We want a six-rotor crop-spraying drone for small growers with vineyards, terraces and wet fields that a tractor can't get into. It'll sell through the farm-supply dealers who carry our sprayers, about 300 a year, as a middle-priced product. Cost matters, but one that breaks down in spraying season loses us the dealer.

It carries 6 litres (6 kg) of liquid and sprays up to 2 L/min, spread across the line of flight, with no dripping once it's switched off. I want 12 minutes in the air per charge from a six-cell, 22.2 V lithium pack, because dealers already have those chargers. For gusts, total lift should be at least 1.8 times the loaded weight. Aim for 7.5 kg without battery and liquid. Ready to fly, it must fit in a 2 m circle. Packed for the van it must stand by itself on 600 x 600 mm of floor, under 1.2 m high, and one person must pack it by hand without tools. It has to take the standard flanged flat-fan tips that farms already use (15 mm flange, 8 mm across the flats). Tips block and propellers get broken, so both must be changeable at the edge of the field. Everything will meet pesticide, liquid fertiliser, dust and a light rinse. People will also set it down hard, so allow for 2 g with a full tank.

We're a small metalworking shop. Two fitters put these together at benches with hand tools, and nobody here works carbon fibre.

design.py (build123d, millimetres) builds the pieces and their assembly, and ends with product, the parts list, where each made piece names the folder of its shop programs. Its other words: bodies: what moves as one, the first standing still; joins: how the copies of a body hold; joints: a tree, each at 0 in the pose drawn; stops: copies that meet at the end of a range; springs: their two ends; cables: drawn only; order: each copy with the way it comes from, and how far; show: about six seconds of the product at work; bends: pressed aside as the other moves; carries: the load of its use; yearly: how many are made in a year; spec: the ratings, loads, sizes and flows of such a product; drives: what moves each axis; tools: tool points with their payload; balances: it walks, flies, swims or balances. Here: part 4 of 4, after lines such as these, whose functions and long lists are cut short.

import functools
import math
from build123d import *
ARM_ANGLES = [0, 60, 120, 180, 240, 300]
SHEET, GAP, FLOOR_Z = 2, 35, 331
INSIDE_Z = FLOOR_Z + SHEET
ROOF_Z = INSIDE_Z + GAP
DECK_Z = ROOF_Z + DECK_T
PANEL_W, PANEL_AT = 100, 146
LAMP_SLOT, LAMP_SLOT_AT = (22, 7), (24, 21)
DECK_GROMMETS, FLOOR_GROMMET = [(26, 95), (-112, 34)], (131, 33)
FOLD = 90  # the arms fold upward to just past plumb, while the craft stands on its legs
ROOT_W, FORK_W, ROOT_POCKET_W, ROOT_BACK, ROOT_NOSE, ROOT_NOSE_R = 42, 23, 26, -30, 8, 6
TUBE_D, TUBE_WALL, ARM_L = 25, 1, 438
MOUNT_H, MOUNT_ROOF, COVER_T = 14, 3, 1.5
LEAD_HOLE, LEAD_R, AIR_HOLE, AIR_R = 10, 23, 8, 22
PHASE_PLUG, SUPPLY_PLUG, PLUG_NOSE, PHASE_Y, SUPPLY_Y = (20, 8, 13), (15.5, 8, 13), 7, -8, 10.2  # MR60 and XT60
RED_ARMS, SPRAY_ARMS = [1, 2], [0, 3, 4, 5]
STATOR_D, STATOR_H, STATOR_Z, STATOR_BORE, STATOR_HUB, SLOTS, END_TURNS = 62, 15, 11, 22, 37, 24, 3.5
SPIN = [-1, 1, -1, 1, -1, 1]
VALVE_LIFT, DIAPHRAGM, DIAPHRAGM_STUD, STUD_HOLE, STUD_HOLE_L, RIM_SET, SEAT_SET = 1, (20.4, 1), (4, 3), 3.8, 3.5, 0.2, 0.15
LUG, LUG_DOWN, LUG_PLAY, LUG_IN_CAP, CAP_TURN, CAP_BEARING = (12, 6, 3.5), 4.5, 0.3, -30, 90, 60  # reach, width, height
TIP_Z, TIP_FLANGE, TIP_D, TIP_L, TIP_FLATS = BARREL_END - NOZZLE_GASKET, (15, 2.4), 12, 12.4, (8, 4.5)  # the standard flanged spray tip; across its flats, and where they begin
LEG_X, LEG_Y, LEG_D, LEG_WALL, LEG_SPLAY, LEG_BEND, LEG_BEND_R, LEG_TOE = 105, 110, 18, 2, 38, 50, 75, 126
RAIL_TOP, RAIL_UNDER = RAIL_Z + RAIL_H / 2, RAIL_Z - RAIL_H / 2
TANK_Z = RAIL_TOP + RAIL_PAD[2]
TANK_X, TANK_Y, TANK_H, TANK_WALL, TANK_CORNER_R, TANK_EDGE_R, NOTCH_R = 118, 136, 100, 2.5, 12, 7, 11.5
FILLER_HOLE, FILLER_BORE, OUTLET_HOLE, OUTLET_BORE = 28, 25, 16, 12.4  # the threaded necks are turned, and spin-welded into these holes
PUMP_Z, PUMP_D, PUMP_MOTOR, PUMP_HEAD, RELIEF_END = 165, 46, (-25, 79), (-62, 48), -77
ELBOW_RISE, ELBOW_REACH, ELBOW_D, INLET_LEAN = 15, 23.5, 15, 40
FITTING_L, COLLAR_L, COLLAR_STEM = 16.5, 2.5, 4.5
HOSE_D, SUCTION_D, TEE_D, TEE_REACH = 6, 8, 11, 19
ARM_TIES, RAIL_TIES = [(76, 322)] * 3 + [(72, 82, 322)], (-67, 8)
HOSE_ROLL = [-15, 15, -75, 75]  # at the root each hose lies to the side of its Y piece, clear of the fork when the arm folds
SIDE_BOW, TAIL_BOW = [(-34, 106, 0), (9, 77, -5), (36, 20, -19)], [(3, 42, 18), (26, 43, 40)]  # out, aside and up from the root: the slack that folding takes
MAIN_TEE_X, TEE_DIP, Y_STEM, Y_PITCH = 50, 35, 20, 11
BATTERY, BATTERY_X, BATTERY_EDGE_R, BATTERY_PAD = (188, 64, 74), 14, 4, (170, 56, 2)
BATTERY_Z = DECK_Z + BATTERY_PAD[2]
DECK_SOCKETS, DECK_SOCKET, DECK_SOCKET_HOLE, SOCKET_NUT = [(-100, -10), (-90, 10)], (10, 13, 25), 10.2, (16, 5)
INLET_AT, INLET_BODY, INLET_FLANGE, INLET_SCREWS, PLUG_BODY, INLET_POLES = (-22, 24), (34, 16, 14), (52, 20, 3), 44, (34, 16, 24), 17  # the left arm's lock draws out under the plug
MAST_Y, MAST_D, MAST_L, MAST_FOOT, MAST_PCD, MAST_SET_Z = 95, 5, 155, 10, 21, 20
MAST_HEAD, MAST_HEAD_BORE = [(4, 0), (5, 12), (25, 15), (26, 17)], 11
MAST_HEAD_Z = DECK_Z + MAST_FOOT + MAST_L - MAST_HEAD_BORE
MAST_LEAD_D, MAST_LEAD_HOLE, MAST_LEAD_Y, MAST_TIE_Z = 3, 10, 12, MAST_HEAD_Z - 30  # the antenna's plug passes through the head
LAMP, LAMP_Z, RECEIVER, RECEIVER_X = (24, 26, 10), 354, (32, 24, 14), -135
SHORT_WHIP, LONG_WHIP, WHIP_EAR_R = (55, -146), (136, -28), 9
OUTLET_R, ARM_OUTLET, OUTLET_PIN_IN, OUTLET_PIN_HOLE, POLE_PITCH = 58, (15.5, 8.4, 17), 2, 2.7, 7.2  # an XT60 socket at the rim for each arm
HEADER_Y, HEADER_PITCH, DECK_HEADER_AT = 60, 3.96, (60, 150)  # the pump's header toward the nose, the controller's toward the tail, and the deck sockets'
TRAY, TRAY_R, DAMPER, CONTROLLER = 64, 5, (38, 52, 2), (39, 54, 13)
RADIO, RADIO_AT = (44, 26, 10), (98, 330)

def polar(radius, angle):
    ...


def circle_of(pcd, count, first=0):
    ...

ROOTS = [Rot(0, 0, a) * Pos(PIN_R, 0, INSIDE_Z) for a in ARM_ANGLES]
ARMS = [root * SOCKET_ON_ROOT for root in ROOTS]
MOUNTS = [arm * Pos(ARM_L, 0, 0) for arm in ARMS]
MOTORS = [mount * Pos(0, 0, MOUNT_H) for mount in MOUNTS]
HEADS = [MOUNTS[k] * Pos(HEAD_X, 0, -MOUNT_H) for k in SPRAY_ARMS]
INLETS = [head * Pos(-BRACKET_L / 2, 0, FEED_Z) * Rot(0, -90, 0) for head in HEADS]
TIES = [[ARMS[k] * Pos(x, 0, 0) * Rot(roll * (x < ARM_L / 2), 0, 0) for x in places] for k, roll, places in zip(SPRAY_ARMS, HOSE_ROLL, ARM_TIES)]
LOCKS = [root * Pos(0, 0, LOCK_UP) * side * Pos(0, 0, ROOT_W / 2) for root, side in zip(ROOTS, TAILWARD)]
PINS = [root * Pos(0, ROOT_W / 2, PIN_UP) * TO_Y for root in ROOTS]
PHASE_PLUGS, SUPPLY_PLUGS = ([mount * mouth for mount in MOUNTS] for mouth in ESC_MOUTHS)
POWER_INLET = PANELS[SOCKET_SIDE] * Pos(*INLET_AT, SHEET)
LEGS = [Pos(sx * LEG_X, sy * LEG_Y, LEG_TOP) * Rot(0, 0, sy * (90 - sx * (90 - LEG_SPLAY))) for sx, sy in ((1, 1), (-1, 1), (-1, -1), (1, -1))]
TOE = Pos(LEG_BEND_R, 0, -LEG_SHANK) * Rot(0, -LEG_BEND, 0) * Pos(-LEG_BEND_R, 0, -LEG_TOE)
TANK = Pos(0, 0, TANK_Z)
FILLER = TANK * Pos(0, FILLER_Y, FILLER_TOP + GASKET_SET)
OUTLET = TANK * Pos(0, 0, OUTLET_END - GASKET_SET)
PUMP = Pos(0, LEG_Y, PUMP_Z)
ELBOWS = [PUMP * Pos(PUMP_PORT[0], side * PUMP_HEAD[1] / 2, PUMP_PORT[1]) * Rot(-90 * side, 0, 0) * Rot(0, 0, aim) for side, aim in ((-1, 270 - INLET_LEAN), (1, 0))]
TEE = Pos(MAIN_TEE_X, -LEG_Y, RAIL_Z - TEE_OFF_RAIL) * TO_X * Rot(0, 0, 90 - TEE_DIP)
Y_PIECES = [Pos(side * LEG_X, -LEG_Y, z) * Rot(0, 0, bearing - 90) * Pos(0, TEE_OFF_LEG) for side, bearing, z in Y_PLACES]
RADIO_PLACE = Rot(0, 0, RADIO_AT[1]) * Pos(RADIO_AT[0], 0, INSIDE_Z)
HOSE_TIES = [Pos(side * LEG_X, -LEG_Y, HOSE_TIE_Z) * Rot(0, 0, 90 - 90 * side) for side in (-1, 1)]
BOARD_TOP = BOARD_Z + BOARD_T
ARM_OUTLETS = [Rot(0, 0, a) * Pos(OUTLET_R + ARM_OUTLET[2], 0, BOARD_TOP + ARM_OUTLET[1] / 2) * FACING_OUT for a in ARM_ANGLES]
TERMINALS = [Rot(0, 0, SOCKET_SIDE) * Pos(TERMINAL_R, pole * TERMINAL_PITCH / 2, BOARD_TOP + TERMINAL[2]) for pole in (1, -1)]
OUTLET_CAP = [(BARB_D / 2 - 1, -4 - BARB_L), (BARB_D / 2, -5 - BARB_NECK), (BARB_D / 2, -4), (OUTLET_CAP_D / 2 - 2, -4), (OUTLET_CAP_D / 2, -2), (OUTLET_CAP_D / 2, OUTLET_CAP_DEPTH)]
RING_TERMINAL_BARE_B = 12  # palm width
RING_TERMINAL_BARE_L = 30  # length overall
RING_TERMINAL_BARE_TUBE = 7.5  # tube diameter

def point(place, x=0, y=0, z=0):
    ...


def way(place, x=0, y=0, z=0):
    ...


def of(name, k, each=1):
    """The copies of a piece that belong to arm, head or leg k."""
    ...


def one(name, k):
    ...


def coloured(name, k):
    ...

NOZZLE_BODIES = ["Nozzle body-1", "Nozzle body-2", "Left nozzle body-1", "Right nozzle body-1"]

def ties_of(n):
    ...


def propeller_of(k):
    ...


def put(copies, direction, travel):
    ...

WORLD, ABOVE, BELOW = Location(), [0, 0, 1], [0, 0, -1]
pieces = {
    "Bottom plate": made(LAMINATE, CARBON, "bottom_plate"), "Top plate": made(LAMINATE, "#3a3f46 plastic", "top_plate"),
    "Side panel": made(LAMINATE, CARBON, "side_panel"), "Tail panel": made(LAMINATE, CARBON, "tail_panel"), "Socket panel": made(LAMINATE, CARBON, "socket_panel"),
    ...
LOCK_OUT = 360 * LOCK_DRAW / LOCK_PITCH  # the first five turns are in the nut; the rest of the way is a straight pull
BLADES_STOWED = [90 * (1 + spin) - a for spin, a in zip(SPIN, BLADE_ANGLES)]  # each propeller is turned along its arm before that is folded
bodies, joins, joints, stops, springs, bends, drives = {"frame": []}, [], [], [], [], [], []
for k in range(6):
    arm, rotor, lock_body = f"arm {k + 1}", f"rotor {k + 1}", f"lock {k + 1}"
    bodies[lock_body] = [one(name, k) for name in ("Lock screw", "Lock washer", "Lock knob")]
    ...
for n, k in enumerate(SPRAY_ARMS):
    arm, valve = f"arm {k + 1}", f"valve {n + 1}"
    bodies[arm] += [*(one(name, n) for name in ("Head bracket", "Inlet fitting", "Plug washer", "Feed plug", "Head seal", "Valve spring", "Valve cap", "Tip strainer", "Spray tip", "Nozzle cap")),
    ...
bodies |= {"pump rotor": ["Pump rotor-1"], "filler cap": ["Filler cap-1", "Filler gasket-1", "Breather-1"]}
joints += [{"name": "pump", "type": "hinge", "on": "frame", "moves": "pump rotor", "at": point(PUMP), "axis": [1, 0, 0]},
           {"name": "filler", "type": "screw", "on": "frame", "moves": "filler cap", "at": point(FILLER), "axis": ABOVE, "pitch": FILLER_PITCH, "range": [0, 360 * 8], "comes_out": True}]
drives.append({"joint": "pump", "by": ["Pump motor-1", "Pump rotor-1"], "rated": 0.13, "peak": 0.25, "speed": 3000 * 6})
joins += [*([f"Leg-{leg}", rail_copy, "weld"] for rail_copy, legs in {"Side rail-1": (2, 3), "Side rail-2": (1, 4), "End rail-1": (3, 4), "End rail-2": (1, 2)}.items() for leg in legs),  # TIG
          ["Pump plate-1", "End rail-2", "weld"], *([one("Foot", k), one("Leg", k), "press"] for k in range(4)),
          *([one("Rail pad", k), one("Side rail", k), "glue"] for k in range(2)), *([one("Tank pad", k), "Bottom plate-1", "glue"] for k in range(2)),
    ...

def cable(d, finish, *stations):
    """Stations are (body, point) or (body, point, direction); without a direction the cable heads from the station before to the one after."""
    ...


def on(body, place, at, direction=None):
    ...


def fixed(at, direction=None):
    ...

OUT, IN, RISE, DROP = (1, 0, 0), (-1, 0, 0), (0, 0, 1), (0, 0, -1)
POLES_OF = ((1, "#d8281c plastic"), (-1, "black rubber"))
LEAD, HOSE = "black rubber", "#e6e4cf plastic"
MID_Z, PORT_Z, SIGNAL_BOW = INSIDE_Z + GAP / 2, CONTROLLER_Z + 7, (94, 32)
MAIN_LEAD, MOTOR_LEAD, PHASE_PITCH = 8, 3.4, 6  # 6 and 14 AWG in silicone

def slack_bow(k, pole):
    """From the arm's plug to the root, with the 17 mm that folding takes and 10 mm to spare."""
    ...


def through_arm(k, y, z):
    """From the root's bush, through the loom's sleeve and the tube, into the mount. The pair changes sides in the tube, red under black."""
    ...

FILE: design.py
def arm_hose(k, *start):
    arm, under, n = f"arm {k + 1}", -(TUBE_D + HOSE_D) / 2 - 0.1, SPRAY_ARMS.index(k)
    *inner, outer = (on(arm, tie, (0, 0, under), OUT) for tie in TIES[n])
    sag = on(arm, ARMS[k] * Rot(HOSE_ROLL[n] / 2, 0, 0), (sum(ARM_TIES[n][-2:]) / 2, 0, under - 3), OUT)
    return cable(HOSE_D, HOSE, *start, *inner, sag, outer, on(arm, INLETS[n], (0, 0, FITTING_L + COLLAR_L), DROP))


def tied_to_leg(n):
    return on("frame", HOSE_TIES[n], ((LEG_D + HOSE_D) / 2 + 0.1, 0, 0), RISE)


def bowed(k, bow):
    side = math.copysign(1, HOSE_ROLL[SPRAY_ARMS.index(k)])
    return [on("frame", ROOTS[k], (x, side * y, z)) for x, y, z in bow]


def tee_mouth(leg, sense=1):
    return on("frame", TEE, [TEE_REACH * v for v in leg], [sense * v for v in leg])


def y_mouth(n, side):
    """The stem (0) or one of the two branches (-1, 1); the liquid rises through it."""
    return on("frame", Y_PIECES[n], (side * Y_PITCH / 2, 0, Y_STEM if side else -Y_STEM), RISE)


# Rails. 22.2 V from the battery (400 A): 45 A empty, 80 A loaded, and 250 A for seconds with all six controllers at their limit. 6 AWG goes to the 300 A plug, and on by crimped lugs to the power board.
#   Pulling the plug cuts every drive. Each arm has a 60 A fuse and a socket on the board, and a 14 AWG pair to its speed controller (42 A at most); three 14 AWG phase leads (50 A) go on to the motor; no brakes, no encoders.
#   Through a 5 A fuse and its switch to the pump (2.6 A); through another 5 A fuse to the capped deck sockets, an outlet for accessories.
# 5 V 3 A from the board's converter to the flight controller, with the voltage sense and the pump's signal in the same lead. The flight controller feeds and reads
#   the antenna and compass, the receiver, the telemetry radio and the lamp, and gives each speed controller its throttle by a signal lead.
cables = []
for k, a in enumerate(ARM_ANGLES):
    arm, spoke = f"arm {k + 1}", Rot(0, 0, a)
    for pole, finish in POLES_OF:  # on both XT60 plugs red goes to the pole at the square side, black to the one at the cut corners
        cables.append(cable(MOTOR_LEAD, finish, *slack_bow(k, pole), *through_arm(k, 1.8 * pole, -1), on(arm, SUPPLY_PLUGS[k], (pole * POLE_PITCH / 2, 0, SUPPLY_PLUG[2]), DROP)))
    port = (math.copysign(CONTROLLER[0] / 2, polar(1, a)[0]), 0) if a % 180 == 0 else (math.copysign(12, polar(1, a)[0]), math.copysign(CONTROLLER[1] / 2 - 2, polar(1, a)[1]))
    cables.append(cable(2, "white plastic", fixed((*port, PORT_Z), (port[0], 0, 0) if a % 180 == 0 else (0, port[1], 0)), on("frame", spoke, (*SIGNAL_BOW, PORT_Z + 1), OUT),
                        on("frame", ROOTS[k], (ROOT_BACK, 0, GAP / 2 + 4)), *through_arm(k, 0, 2.4), on(arm, MOUNTS[k], (-LEAD_R, 6.5, 3)), on(arm, SUPPLY_PLUGS[k], (0, 2, SUPPLY_PLUG[2]), DROP)))
    for place, (x, y) in zip((1, 0, -1), circle_of(MOTOR_LEAD + 0.7, 3, 60)):
        cables.append(cable(MOTOR_LEAD, LEAD, on(arm, PHASE_PLUGS[k], (-place * PHASE_PITCH, 0, PHASE_PLUG[2]), RISE), on(arm, MOUNTS[k], (x - LEAD_R + 14, PHASE_Y / 2 + 4 * place, -2.5), (-1, 0.2, 0)),
                            on(arm, MOTORS[k], (x - LEAD_R, y, -MOUNT_ROOF), RISE), on(arm, MOTORS[k], (x - LEAD_R, y, STATOR_Z - END_TURNS), RISE)))
for n, (pole, finish) in enumerate(POLES_OF):
    battery_end, across, deck_header = BATTERY_X - BATTERY[0] / 2, pole * INLET_POLES / 2, Rot(0, 0, DECK_HEADER_AT[1]) * Pos(DECK_HEADER_AT[0], pole * HEADER_PITCH / 2, BOARD_TOP)
    cables += [cable(MAIN_LEAD, finish, fixed((battery_end, -14 - across, BATTERY_Z + BATTERY[2] - 8), (-1, 0, 1)), fixed((-116, -20 - across, 461 + 2 * pole), IN), fixed((-155, -32 - across, 441 + pole)),
                     on("frame", POWER_INLET, (across, 28, INLET_FLANGE[2] + PLUG_BODY[2] + 27), (0, -1, 0)),
                     on("frame", POWER_INLET, (across, 0, INLET_FLANGE[2] + PLUG_BODY[2]), DROP)),
               cable(MAIN_LEAD, finish, on("frame", POWER_INLET, (across, 0, -INLET_BODY[2]), DROP), on("frame", TERMINALS[n], (RING_TERMINAL_BARE_L - RING_TERMINAL_BARE_B / 2, 0, RING_TERMINAL_BARE_TUBE / 2), IN)),
               cable(2, finish, fixed((*DECK_SOCKETS[1 - n], ROOF_Z - 6), (1, 0, -0.6)), fixed((-68 + 2 * pole, 12, PORT_Z - 3)), fixed((-92 + 2 * pole, 56, PORT_Z - 3)), fixed((-70, 72 - 2 * pole, PORT_Z - 3), OUT),
                     on("frame", deck_header, (5, 0, 18)), on("frame", deck_header, (0, 0, 0), DROP)),
               cable(2, finish, fixed((-pole * HEADER_PITCH / 2, HEADER_Y, BOARD_TOP), RISE), fixed((18, HEADER_Y - pole, PORT_Z), OUT), fixed((FLOOR_GROMMET[0] - 20, FLOOR_GROMMET[1] + 4 + 1.3 * pole, MID_Z + 6), OUT),
                     fixed((FLOOR_GROMMET[0], FLOOR_GROMMET[1] + 1.3 * pole, INSIDE_Z + 4), DROP), fixed((FLOOR_GROMMET[0], FLOOR_GROMMET[1] + 1.3 * pole, FLOOR_Z - 6), DROP),
                     fixed((TANK_X + 5, 60 + 1.3 * pole, TANK_Z), DROP), fixed((100, 80 + 1.3 * pole, 182)), fixed((93, 102 + 3 * pole, 175)), on("frame", PUMP, (PUMP_MOTOR[1], 6 * pole, 8), IN))]
front_port, tail_port = CONTROLLER[1] / 2 - 2, 2 - CONTROLLER[1] / 2
lamp_slot_z = INSIDE_Z + LAMP_SLOT_AT[1]
cables += [
    cable(3, "white plastic", fixed((0, -HEADER_Y, BOARD_TOP), RISE), fixed((0, 20 - HEADER_Y, PORT_Z), (0, 1, 0)), fixed((0, tail_port, PORT_Z), (0, 1, 0))),
    cable(MAST_LEAD_D, LEAD, fixed((3, front_port, PORT_Z), (0, 1, 0)), fixed((-30, 85, MID_Z + 4)), fixed((-8, 118, MID_Z), OUT), fixed((DECK_GROMMETS[0][0] - 6, MAST_Y + 10, MID_Z)),
          fixed((*DECK_GROMMETS[0], ROOF_Z - 2), RISE),
          fixed((*DECK_GROMMETS[0], DECK_Z + 4), RISE), fixed((0, MAST_Y + 5, DECK_Z + 70), RISE), fixed((0, MAST_Y + (MAST_D + MAST_LEAD_D) / 2 + 0.1, MAST_TIE_Z), RISE),
          fixed((0, MAST_Y + MAST_LEAD_Y - 2, MAST_HEAD_Z + MAST_HEAD[-1][1]), RISE)),
    cable(2.5, LEAD, fixed((-5, front_port, PORT_Z), (0, 1, 0)), fixed((-45, 70, PORT_Z + 4)), fixed((-80, 90, PORT_Z + 3), IN), fixed((DECK_GROMMETS[1][0] + 6, DECK_GROMMETS[1][1] + 14, MID_Z + 2)),
          fixed((*DECK_GROMMETS[1], ROOF_Z - 1), RISE),
          fixed((RECEIVER_X + 16, 27, DECK_Z + 12), (-0.7, -1, 0)), fixed((RECEIVER_X + 8, RECEIVER[1] / 2, DECK_Z + 7), (-0.3, -1, -0.3))),
    cable(1.5, LEAD, fixed((RECEIVER_X + 2, RECEIVER[1] / 2, DECK_Z + 7), (0, 1, 0)), fixed((RECEIVER_X + 12, 30, DECK_Z + 11), OUT), fixed((DECK_GROMMETS[1][0] - 1, DECK_GROMMETS[1][1] + 2.4, ROOF_Z + 1), DROP),
          fixed((-96, 34, MID_Z + 4), OUT), fixed((-68, 0, MID_Z + 12)), fixed((-50, -55, MID_Z + 13)), fixed((20, -105, MID_Z + 12)), fixed((SHORT_WHIP[0] - 4, SHORT_WHIP[1] + 12, MID_Z + 2)), fixed((*SHORT_WHIP, INSIDE_Z + 8), DROP)),
    cable(2.5, LEAD, fixed((CONTROLLER[0] / 2, -14, PORT_Z), OUT), on("frame", RADIO_PLACE, (-34, 0, 22)), on("frame", RADIO_PLACE, (-14, 0, RADIO[2]), DROP)),

    cable(1.5, LEAD, on("frame", RADIO_PLACE, (14, 6, RADIO[2]), RISE), fixed((LONG_WHIP[0] - 12, LONG_WHIP[1] - 8, MID_Z + 5)), fixed((*LONG_WHIP, INSIDE_Z + 8), DROP)),
    cable(2, "white plastic", fixed((6, tail_port, PORT_Z), (0, -1, 0)), fixed((LAMP_SLOT_AT[0], -115, lamp_slot_z)), fixed((LAMP_SLOT_AT[0] - 3, -PANEL_AT, lamp_slot_z), (-0.2, -1, 0)),
          fixed((LAMP[0] / 2, -PANEL_AT - 7, lamp_slot_z), IN)),
    # The liquid: sump, pump, tee, a Y piece on each tail leg, four heads. These are polyurethane hoses, 8 x 6 and 6 x 4, that run on into their fittings
    cable(SUCTION_D, HOSE, on("frame", OUTLET, (0, 0, OUTLET_CAP[0][1]), DROP), fixed((2, 8, 100)), fixed((-36, 36, 53), (-1, 0.7, 0)), fixed((-78, 64, 88)),
          on("frame", ELBOWS[0], (ELBOW_REACH, 0, ELBOW_RISE), IN)),
    cable(HOSE_D, HOSE, on("frame", ELBOWS[1], (ELBOW_REACH, 0, ELBOW_RISE), OUT), fixed((54, 148, 156), OUT), fixed((89, 114, 160), (0, -1, 0.1)), fixed((74, -10, 168)), tee_mouth(OUT, -1)),
    cable(HOSE_D, HOSE, tee_mouth(DROP), *(fixed((x, -LEG_Y, RAIL_UNDER - HOSE_D / 2 - 0.1), IN) for x in RAIL_TIES[::-1]), fixed((-94, -121, RAIL_UNDER + 1)), y_mouth(0, 0)),
    cable(HOSE_D, HOSE, tee_mouth(RISE), fixed((100, -125, 205)), y_mouth(1, 0)),
    arm_hose(0, y_mouth(1, -1), tied_to_leg(1), *bowed(0, SIDE_BOW)),
    arm_hose(3, y_mouth(0, 1), tied_to_leg(0), *bowed(3, SIDE_BOW)),
    arm_hose(4, y_mouth(0, -1), *bowed(4, TAIL_BOW)),
    arm_hose(5, y_mouth(1, 1), *bowed(5, TAIL_BOW))]


def motor_steps(k):
    up, down = way(MOTORS[k], z=1), way(MOTORS[k], z=-1)
    lower, upper = zip(of("Bearing outer ring", k, 2), of("Bearing inner ring", k, 2))
    # The upper bearing is pressed onto the shaft by its inner ring, with the shaft's head on the anvil. It slides into the base as the shaft enters the lower one, whose inner ring rests on a hollow anvil
    bell_steps = [{"put": of("Motor bell", k)}, put(one("Motor shaft", k), up, 45), put(one("Bell spacer", k), down, 35), put(list(upper), down, 35), put(one("Magnet ring", k), down, 10)]
    return [{"put": of("Motor base", k)}, put(list(lower), down, 10), put(one("Preload washer", k), up, 10), put(one("Stator", k), up, 30),
            {"group": f"bell {k + 1}", "steps": bell_steps}, put(f"@bell {k + 1}", up, 40), put(one("Shaft washer", k), down, 5), put(one("Shaft screw", k), down, 14),
            put(one("Prop adapter", k), up, 10), put(of("Adapter screw", k, 4), up, 25)]


def cover_steps(k):
    up, down, out, back = (way(MOUNTS[k], *v) for v in (RISE, DROP, OUT, IN))
    steps = [{"put": of("Mount cover", k)}]
    if k in SPRAY_ARMS:
        n = SPRAY_ARMS.index(k)
        steps += [put(one("Head bracket", n), down, 10), put(of("Bracket screw", n, 2), up, 12), put(one("Inlet fitting", n), back, 10), put(one("Plug washer", n), out, 5),
                  put(one("Feed plug", n), out, 10), put(one("Head seal", n), down, 5), put(NOZZLE_BODIES[n], down, 10), put(of("Ear washer", n, 2), down, 5), put(of("Ear screw", n, 2), down, 15),
                  *group(f"plunger {n + 1}", [{"put": of("Valve plunger", n)}, put(one("Valve seal", n), back, 5)], out, 15),
                  *(put(one(name, n), out, 32) for name in ("Valve spring", "Valve cap")),
                  {"group": f"nozzle {n + 1}", "steps": [{"put": of("Nozzle cap", n)}, put(one("Spray tip", n), up, 30), put(one("Tip strainer", n), up, 20)]},
                  put(f"@nozzle {n + 1}", down, 22) | {"turn": {"at": point(HEADS[n]), "axis": down, "angle": CAP_TURN}}]
    return steps + [put(one("Speed controller", k), up, 10), put([one("Phase plug", k), one("Supply plug", k)], back, 10)]


def arm_steps(k):
    up, down, out, back = (way(MOUNTS[k], *v) for v in (RISE, DROP, OUT, IN))
    knob, nut_side, head, far = (way(place, z=sense) for place in (LOCKS[k], PINS[k]) for sense in (1, -1))
    socket_steps = [{"put": of("Arm socket", k)}, put(one("Loom sleeve", k), out, 70), *(put(washer, side, 5) for washer, side in zip(of("Hinge washer", k, 2), (far, head)))]
    return [{"put": [coloured("Motor mount", k)]}, {"group": f"motor {k + 1}", "steps": motor_steps(k)}, put(f"@motor {k + 1}", up, 12), put(of("Motor screw", k, 4), down, 30),
            put(one("Lead bush", k), down, 30), put(one("Mount grommet", k), back, 35), put(one("Arm tube", k), back, 35), put([one("Mount rivet", k), one("Rivet mandrel", k)], up, 10),
            put(coloured("Clamp cap", k), down, 20), put(of("Clamp screw", k, 4), up, 20),
            *group(f"socket {k + 1}", socket_steps, back, 45), put(one("Cross bolt", k), knob, 40), put(one("Cross nut", k), nut_side, 10),
            *group(f"cover {k + 1}", cover_steps(k), down, 20), put(of("Cover screw", k, 4), down, 10),
            *group(f"root {k + 1}", [{"put": of("Hinge root", k)}, put(one("Lock nut", k), nut_side, 5)], way(ROOTS[k], x=-1), 20),
            put(one("Root bush", k), way(ROOTS[k], x=-1), 25), put(one("Hinge pin", k), head, 56), *(put(one(name, k), far, 12) for name in ("Pin washer", "Disc spring stack", "Pin nut")),
            *group(f"knob {k + 1}", [{"put": of("Lock screw", k)}, *(put(one(name, k), knob, 12) for name in ("Lock washer", "Lock knob"))], knob, 50)]


def propeller_steps(k):
    up = way(MOTORS[k], z=1)
    return [*group(f"propeller {k + 1}", [{"put": [propeller_of(k)]}, put(of("Hub sleeve", k, 2), up, 10)], up, 10), put(one("Prop cap", k), up, 10), put(of("Prop screw", k, 2), up, 24)]


def group(name, steps, direction, travel):
    return [{"group": name, "steps": steps}, put(f"@{name}", direction, travel)]


weldment = [{"put": ["Leg-1"]}, put("End rail-2", [-1, 0, 0], 10), put("Side rail-2", [0, -1, 0], 10), put("Leg-2", [-1, 0, 0], 10), put("Leg-4", [0, -1, 0], 10),
            put("Side rail-1", [0, -1, 0], 10), put("End rail-1", [-1, 0, 0], 10), put("Leg-3", [-1, -1, 0], 10), put("Pump plate-1", BELOW, 10)]
tank_steps = [{"put": ["Tank-1"]}, put("Filler neck-1", ABOVE, 10), put("Outlet neck-1", BELOW, 10), put("Sump strainer-1", BELOW, 30), put("Outlet cap-1", BELOW, 15),
              *group("filler", [{"put": ["Filler cap-1"]}, put("Filler gasket-1", BELOW, 20), put("Breather-1", ABOVE, 15)], ABOVE, 20)]
pump_steps = [{"put": ["Pump motor-1", "Pump rotor-1"]}, put("Pump head-1", [-1, 0, 0], 10), put(of("Pump head screw", 0, 4), [-1, 0, 0], 50), put("Relief valve-1", [-1, 0, 0], 10),
              put(["Suction elbow-1", "Suction collar-1"], [0, -1, 0], 10), put(["Pressure elbow-1", "Pressure collar-1"], [0, 1, 0], 10),
              put(of("Pump screw", 0, 4), BELOW, 20), put(of("Pump rubber", 0, 4), ABOVE, 15)]
mast_steps = [{"put": ["Mast head-1"]}, put("Mast-1", BELOW, 15), put("Mast pin-1", [1, 0, 0], 10), put("Satellite antenna-1", ABOVE, 10)]
deck_steps = [{"put": ["Top plate-1"]}, put("Mast base-1", ABOVE, 10), put(of("Mast screw", 0, 3), BELOW, 10), put(of("Deck grommet", 0, 2), ABOVE, 8),
              put(["Black deck socket-1", "Red deck socket-1"], ABOVE, 12), put(of("Socket nut", 0, 2), BELOW, 10), put(["Black socket cap-1", "Red socket cap-1"], ABOVE, 10),
              put("Receiver-1", ABOVE, 10), *group("mast", mast_steps, ABOVE, 25), put("Mast set screw-1", [1, 0, 0], 8), {"put": ["Mast tie-1"], "in_place": "tied"},
              put("Battery pad-1", ABOVE, 10), {"put": of("Battery strap", 0, 2), "in_place": "threaded"}]  # the straps pass under the deck, and lie open until the battery is on
board_steps = [{"put": ["Power board-1"]}, put([*of("Arm outlet", 0, 6), *of("Board terminal", 0, 2)], ABOVE, 10)]
inlet_out = way(POWER_INLET, z=1)
inlet_steps = [{"put": ["Socket panel-1"]}, put("Power inlet-1", inlet_out, 15), put(of("Inlet screw", 0, 2), inlet_out, 12), put(of("Inlet nut", 0, 2), way(POWER_INLET, z=-1), 8)]
frame_steps = [{"put": ["Bottom plate-1"]}, put(of("Leg plug", 0, 4), BELOW, 10), put(of("Plug screw", 0, 8), ABOVE, 10), put("Grommet-1", ABOVE, 8), put(of("Aerial jack", 0, 2), ABOVE, 12),
               put(of("Aerial nut", 0, 2), BELOW, 10), put(of("Board spacer", 0, 4), ABOVE, 10), *group("board", board_steps, ABOVE, 10), put(of("Board screw", 0, 4), BELOW, 15),
               put(of("Tray standoff", 0, 4), ABOVE, 10), put("Controller tray-1", ABOVE, 10), put(of("Tray screw", 0, 4), ABOVE, 10), put("Damper-1", ABOVE, 10), put("Flight controller-1", ABOVE, 10),
               put("Telemetry radio-1", ABOVE, 10),
               *(step for k in range(6) for step in (*group(f"arm {k + 1}", arm_steps(k), ABOVE, 20), put(of("Floor screw", k, 4), BELOW, 12), put(one("Arm plug", k), way(ARM_OUTLETS[k], z=1), 10))),
               put(of("Plate spacer", 0, 6), ABOVE, 10), put(of("Floor screw", 4, 6), BELOW, 12), put([*of("Side panel", 0, 4), "Tail panel-1"], ABOVE, 45), *group("inlet", inlet_steps, ABOVE, 45),
               *(put(of(name, 0, 2), ABOVE, 15) for name in ("Cable lug", "Lug washer", "Lug screw")), put("Status lamp-1", [0, -1, 0], 15), put(of("Tank pad", 0, 2), BELOW, 10)]
# The deck goes on when the pump and every other lead is plugged in
order = [{"group": "landing gear", "steps": weldment}, {"put": ["@landing gear"]}, *(put(one("Foot", k), way(LEGS[k] * TOE, z=-1), 18) for k in range(4)),
         *group("pump", pump_steps, BELOW, 20), put(of("Pump nut", 0, 4), ABOVE, 10),
         put("Tee-1", BELOW, 10), *(put([one("Y piece", k), *of("Y collar", k, 2)], way(Y_PIECES[k], y=1), 10) for k in range(2)),
         {"put": [*of("Tee tie", 0, 2), *of("Leg tie", 0, 2), *of("Hose tie", 0, 2), *of("Rail tie", 0, 2)], "in_place": "tied"},
         put(of("Rail pad", 0, 2), ABOVE, 10), *group("tank", tank_steps, ABOVE, 170), *group("airframe", frame_steps, ABOVE, 30),
         *(put(one("Leg screw", k), way(LEGS[k], x=1), 15) for k in range(4)), put(["Short aerial-1", "Long aerial-1"], BELOW, 10), {"put": [tie for n in range(4) for tie in ties_of(n)], "in_place": "tied"},
         *group("deck", deck_steps, ABOVE, 20), put(of("Deck screw", 0, 30), ABOVE, 14),
         *(step for k in range(6) for step in propeller_steps(k)),
         put("Battery-1", ABOVE, 20), put("Battery plug-1", inlet_out, 12)]


def every(name, count, value):
    return {f"{name} {k + 1}": value for k in range(count)}


def flying(turns, pump_turns):
    return {**{f"rotor {k + 1}": 360 * turns * SPIN[k] for k in range(6)}, "pump": 360 * pump_turns}


flows = [{"of": "water", "bar": 0.02, "in": point(FILLER, x=FILLER_BORE / 3, z=-5), "out": point(OUTLET, z=OUTLET_CAP[0][1] + 1), "bore": 1.2},
         *({"of": "water", "bar": 3, "in": point(INLETS[n], z=FITTING_L), "out": point(HEADS[n], z=TIP_Z - TIP_L + 2.6), "bore": 0.8,
            "open": {f"valve {n + 1}": VALVE_LIFT}, "shut": {f"valve {n + 1}": 0}} for n in range(4))]

product = {
    "name": "Six-rotor crop sprayer, 6 litres", "yearly": 300, "balances": True,
    "pieces": pieces, "bodies": bodies, "joins": joins, "joints": joints, "stops": stops, "springs": springs, "bends": bends, "drives": drives, "cables": cables, "order": order,
    "tools": [{"on": "Tank-1", "at": point(TANK, z=TANK_H / 2), "payload_kg": 6}],
    "carries": [{"on": ["Tank-1"], "newtons": 60}],
    "show": [{"move": every("lock", 6, LOCK_OUT) | {f"rotor {k + 1}": a for k, a in enumerate(BLADES_STOWED)}, "seconds": 0.4}, {"move": every("fold", 6, FOLD), "seconds": 0.9}, {"move": every("fold", 6, 0), "seconds": 0.9},
             {"move": every("lock", 6, 0), "seconds": 0.4}, {"move": flying(2, 0), "seconds": 1, "steady": True},
             {"move": flying(4, 2) | every("valve", 4, VALVE_LIFT), "seconds": 0.6, "steady": True}, {"move": flying(12, 10), "seconds": 2.4, "steady": True}],
    "spec": {"grams": 9450, "volts": 22.2, "watts": 1800, "run_hours": 0.2, "flows": flows,
             "loads": [{"on": "Prop adapter-1", "newtons": 55, "way": way(MOTORS[0], z=1)},  # a rotor's full thrust
                       {"in": "Tank-1", "bar": 0.05}, {"in": "Nozzle body-1", "bar": 4.8}]},  # the tank is vented; the relief valve opens at 4.8 bar
}
